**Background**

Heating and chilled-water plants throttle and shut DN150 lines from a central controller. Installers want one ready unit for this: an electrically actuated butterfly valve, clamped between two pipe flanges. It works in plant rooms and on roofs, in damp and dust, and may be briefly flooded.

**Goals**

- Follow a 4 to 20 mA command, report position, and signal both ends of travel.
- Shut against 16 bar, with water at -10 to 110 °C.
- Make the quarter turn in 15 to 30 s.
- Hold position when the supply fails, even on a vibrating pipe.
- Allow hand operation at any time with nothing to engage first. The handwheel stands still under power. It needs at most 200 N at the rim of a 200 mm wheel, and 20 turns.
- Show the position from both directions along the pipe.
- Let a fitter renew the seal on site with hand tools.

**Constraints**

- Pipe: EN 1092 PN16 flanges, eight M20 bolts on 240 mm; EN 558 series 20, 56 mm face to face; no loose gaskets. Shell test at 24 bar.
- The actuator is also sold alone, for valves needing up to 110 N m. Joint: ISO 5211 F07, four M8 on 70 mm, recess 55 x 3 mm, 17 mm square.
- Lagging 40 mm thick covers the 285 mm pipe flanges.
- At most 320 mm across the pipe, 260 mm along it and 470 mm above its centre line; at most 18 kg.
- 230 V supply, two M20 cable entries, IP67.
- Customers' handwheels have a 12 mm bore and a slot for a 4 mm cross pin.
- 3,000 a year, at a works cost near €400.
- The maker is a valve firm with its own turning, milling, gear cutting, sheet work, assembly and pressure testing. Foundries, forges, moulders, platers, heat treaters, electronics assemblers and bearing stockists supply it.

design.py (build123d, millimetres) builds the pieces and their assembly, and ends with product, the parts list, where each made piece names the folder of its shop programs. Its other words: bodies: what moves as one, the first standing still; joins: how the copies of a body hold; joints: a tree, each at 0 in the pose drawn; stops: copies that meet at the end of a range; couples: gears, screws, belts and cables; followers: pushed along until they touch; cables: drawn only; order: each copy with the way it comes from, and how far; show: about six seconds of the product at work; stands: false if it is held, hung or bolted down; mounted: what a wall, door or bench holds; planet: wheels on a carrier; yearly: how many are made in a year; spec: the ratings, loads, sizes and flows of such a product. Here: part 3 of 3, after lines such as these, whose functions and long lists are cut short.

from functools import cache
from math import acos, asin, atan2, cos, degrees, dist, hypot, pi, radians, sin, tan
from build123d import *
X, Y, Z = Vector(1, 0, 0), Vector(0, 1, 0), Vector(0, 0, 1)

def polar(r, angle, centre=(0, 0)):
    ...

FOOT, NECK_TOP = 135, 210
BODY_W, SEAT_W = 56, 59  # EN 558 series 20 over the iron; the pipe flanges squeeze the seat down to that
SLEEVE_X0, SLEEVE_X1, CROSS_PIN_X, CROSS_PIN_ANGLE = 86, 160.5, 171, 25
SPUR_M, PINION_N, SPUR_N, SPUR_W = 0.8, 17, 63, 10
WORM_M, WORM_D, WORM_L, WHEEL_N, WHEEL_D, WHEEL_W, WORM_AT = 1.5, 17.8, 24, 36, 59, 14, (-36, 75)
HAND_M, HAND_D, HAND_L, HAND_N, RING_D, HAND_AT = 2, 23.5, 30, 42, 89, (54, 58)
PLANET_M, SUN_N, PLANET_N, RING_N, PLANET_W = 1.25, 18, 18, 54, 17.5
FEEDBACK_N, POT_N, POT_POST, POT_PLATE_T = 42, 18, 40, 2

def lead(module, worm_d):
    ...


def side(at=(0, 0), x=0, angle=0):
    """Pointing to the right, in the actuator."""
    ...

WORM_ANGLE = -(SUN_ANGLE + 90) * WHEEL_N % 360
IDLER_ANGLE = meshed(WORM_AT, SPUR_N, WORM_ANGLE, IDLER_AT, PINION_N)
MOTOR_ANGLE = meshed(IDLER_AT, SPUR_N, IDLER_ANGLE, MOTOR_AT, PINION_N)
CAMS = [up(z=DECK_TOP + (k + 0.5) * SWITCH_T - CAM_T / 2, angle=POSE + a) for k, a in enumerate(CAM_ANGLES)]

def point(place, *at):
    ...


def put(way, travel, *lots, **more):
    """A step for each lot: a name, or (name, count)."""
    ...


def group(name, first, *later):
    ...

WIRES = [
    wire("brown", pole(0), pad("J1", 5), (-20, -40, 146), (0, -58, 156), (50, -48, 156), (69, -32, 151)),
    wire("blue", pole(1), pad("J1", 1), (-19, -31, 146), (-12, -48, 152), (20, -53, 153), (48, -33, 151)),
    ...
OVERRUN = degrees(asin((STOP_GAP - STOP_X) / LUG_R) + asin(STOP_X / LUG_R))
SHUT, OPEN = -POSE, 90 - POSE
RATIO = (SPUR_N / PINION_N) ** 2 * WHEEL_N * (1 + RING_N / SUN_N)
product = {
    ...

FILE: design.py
    "couples": [
        {"follows": "idler", "drive": "motor", "ratio": -PINION_N / SPUR_N, "between": ["Spur wheel-1", "Motor pinion-1"]},
        {"follows": "worm", "drive": "idler", "ratio": -PINION_N / SPUR_N, "between": ["Spur wheel-2", "Idler pinion-1"]},
        {"follows": "sun", "drive": "worm", "ratio": 1 / WHEEL_N, "between": ["Worm wheel-1", "Motor worm-1"]},
        {"follows": "ring", "drive": "manual", "ratio": 1 / HAND_N, "between": ["Ring gear-1", "Manual worm-1"]},
        # A differential: the shares of ring and sun add up, while the idle worm holds its own gear still
        *[{"follows": "disc", "drive": drive, "ratio": n / (SUN_N + RING_N), "between": ["Planet gear-1", gear], "planet": True}
          for drive, gear, n in (("ring", "Ring gear-1", RING_N), ("sun", "Sun gear-1", SUN_N))],
        *[{"follows": f"planet {k}", "drive": drive, "ratio": way * SUN_N * RING_N / PLANET_N / (SUN_N + RING_N), "between": [f"Planet gear-{k}", gear], "planet": True}
          for k in (1, 2, 3) for drive, gear, way in (("ring", "Ring gear-1", 1), ("sun", "Sun gear-1", -1))],
        {"follows": "feedback", "drive": "disc", "ratio": -FEEDBACK_N / POT_N, "between": ["Feedback pinion-1", "Feedback gear-1"]},
    ],
    "followers": [{"joint": f"lever {k}", "between": [f"Switch lever-{k}", f"Cam-{k}"], "toward": -1} for k in (1, 2, 3, 4)],
    # Under power the limit switches cut the motor 1.9 degrees, or ten of its turns, before these stops
    "stops": [{"joint": "disc", "at": SHUT - OVERRUN, "between": ["Carrier-1", "Stop screw-1"]},
              {"joint": "disc", "at": OPEN + OVERRUN, "between": ["Carrier-1", "Stop screw-2"]}],
    "cables": WIRES,  # mains and signals sleeved apart, clear of the cams; insulated receptacles at the switches, flag type on the commons
    "order": [  # without greasing, wiring, and the setting of cams and stops
        {"put": ["Body-1"]},
        *put(Z, 330, "Lower stem bush", ("Upper stem bush", 2)),
        *put(-Y, 70, "Seat", "Disc", "Neck plate", ("Drive pin", 4)),
        group("stem", ["Stem-1"], *put(Z, 30, "Stem circlip")),
        *put(Z, 340, "Stem O-ring", "Stem washer", "@stem", "Stem retainer", ("Retainer screw", 2)),
        group("carrier", ["Carrier-1"], *put(Z, 30, ("Planet pin", 3), "Centre shaft")),
        *[group(f"planet {k}", [f"Planet gear-{k}"], *put(Z, 30, f"Planet bush-{k}")) for k in (1, 2, 3)],
        group("sun", ["Sun gear-1"], *put(-Z, 30, "Sun bush-1"), *put(Z, 30, "Sun bush-2", "Worm wheel", "Wheel circlip")),
        group("worm", ["Motor worm-1"], *put(X, 40, ["Near bearing inner-1", "Near bearing outer-1"], "Bearing circlip"), *put((0, *polar(1, WORM_ANGLE)), 20, "Key-2")),
        group("motor", ["Motor-1", "Motor shaft-1"], *put(X, 50, "Motor plate", ("Motor screw", 4), "Idler bush-1", "Motor pinion"),
              *put((0, *polar(1, MOTOR_ANGLE)), 30, "Pinion pin")),
        group("idler", ["Idler pinion-1"], *put((0, *polar(1, IDLER_ANGLE)), 20, "Key-1"), *put(X, 30, "Spur wheel-1")),
        group("side cover", ["Side cover-1"], *put(-X, 20, "Idler bush-2")),
        group("sleeve", ["Sleeve-1"], *put(-X, 70, "Sleeve bush", "Sleeve O-ring"), *put(X, 20, "Manual O-ring")),
        group("potentiometer", ["Potentiometer-1", "Potentiometer shaft-1"], *put(Z, 30, "Potentiometer plate", "Potentiometer nut", "Feedback pinion", "Push-on washer",
                                                                                   "Terminal strip", ("Strip screw", 2))),
        group("top cover", ["Top cover-1"], *put(Z, 50, "Dome O-ring", "Indicator dome", "Indicator hood", ("Hood screw", 4))),
        group("deck", ["Deck-1"], *put(-Z, 20, "Deck bush"),
              *put(Z, 60, "Capacitor", "Capacitor washer", "Capacitor screw", "Heater", ("Heater screw", 2))),
        *put(Z, 30, "Housing"),
        *[{"put": [f"Mounting {name}-{k}" for k in pair], "path": [[0, 0, -32], [0, y, 0]]} for name in ("washer", "screw") for pair, y in (((1, 2), 150), ((3, 4), -150))],
        *put(X, 160, "Worm bush", "Manual bush"),
        *put(Z, 170, "Lead sleeve", "Output O-ring", "Output bush", "@carrier", "Ring gear", "@planet 1", "@planet 2", "@planet 3", "Gear spacer", "@sun"),
        *put(X, 160, "@worm", lead=lead(WORM_M, WORM_D), at=point(side(WORM_AT))),
        *put(X, 140, ("Dowel", 4), "@motor", ("Plate screw", 4), "Spur wheel-2", "Worm circlip", "@idler", "Side gasket", "@side cover",
             ("Side washer", 6), ("Side screw", 6)),
        *put(X, 140, "Manual worm", lead=lead(HAND_M, HAND_D), at=point(side(HAND_AT))),
        *put(X, 110, "Manual washer", "@sleeve"),
        *put((0, *polar(1, CROSS_PIN_ANGLE)), 30, "Cross pin"),
        *put(-X, 50, ("Stop screw", 2), ("Lock nut", 2), ("Gland seal", 2), ("Cable gland", 2)),
        *put(Z, 120, "@deck", ("Deck screw", 3), "Earth tag", "Earth washer", "Earth screw"),
        *[group(f"cam {k + 1}", [f"Cam-{k + 1}"], *put(-place.x_axis.direction, 15, f"Cam screw-{k + 1}")) for k, place in enumerate(CAMS)],
        *put(Z, 120, "@cam 1", "@cam 2", "@cam 3", "@cam 4", *[[f"Switch-{k}", f"Switch lever-{k}"] for k in (1, 2, 3, 4)], ("Switch screw", 2),
             ("Long standoff", 3), "@potentiometer", ("Standoff screw", 3), ("Board standoff", 4), "Positioner board", ("Board screw", 4), "Feedback gear", "Gear circlip",
             "Indicator drum", "Drum screw", "Cover O-ring", "@top cover", ("Cover washer", 4), ("Cover screw", 4), "Serial plate"),
        *put(-Y, 20, "Rating plate"),
    ],
    "show": [{"move": {"motor": OPEN * RATIO}, "seconds": 2.5}, {"move": {"motor": SHUT * RATIO}, "seconds": 3}, {"move": {"motor": 0}, "seconds": 0.5}],
    "stands": False,
    "mounted": ["Body-1"],  # between pipe flanges, which squeeze the seat's faces
    "spec": {
        "size": [290, 236, 553], "grams": 16000, "volts": 230, "watts": 100, "ip": 67, "hot": {"Heater-1": 60},
        "mates": [["Body-1", "wafer valve 150", [0, -BODY_W / 2, FOOT], [0, 1, 0]], ["Body-1", "F07 valve top"], ["Housing-1", "F07 actuator"]],
        "work": [{"drive": "motor", "by": "motor", "out": "disc", "travel": 90, "newtons": 125000, "rated": 305}],
        "loads": [{"joint": "disc", "newton_metres": 125}, {"in": "Body-1", "bar": 16}],
        "flows": [{"of": "water", "bar": 16, "in": [40, -26, FOOT], "out": [40, 26, FOOT], "open": {"motor": OPEN * RATIO}, "shut": {"motor": SHUT * RATIO}, "bore": 50}],
    },
}
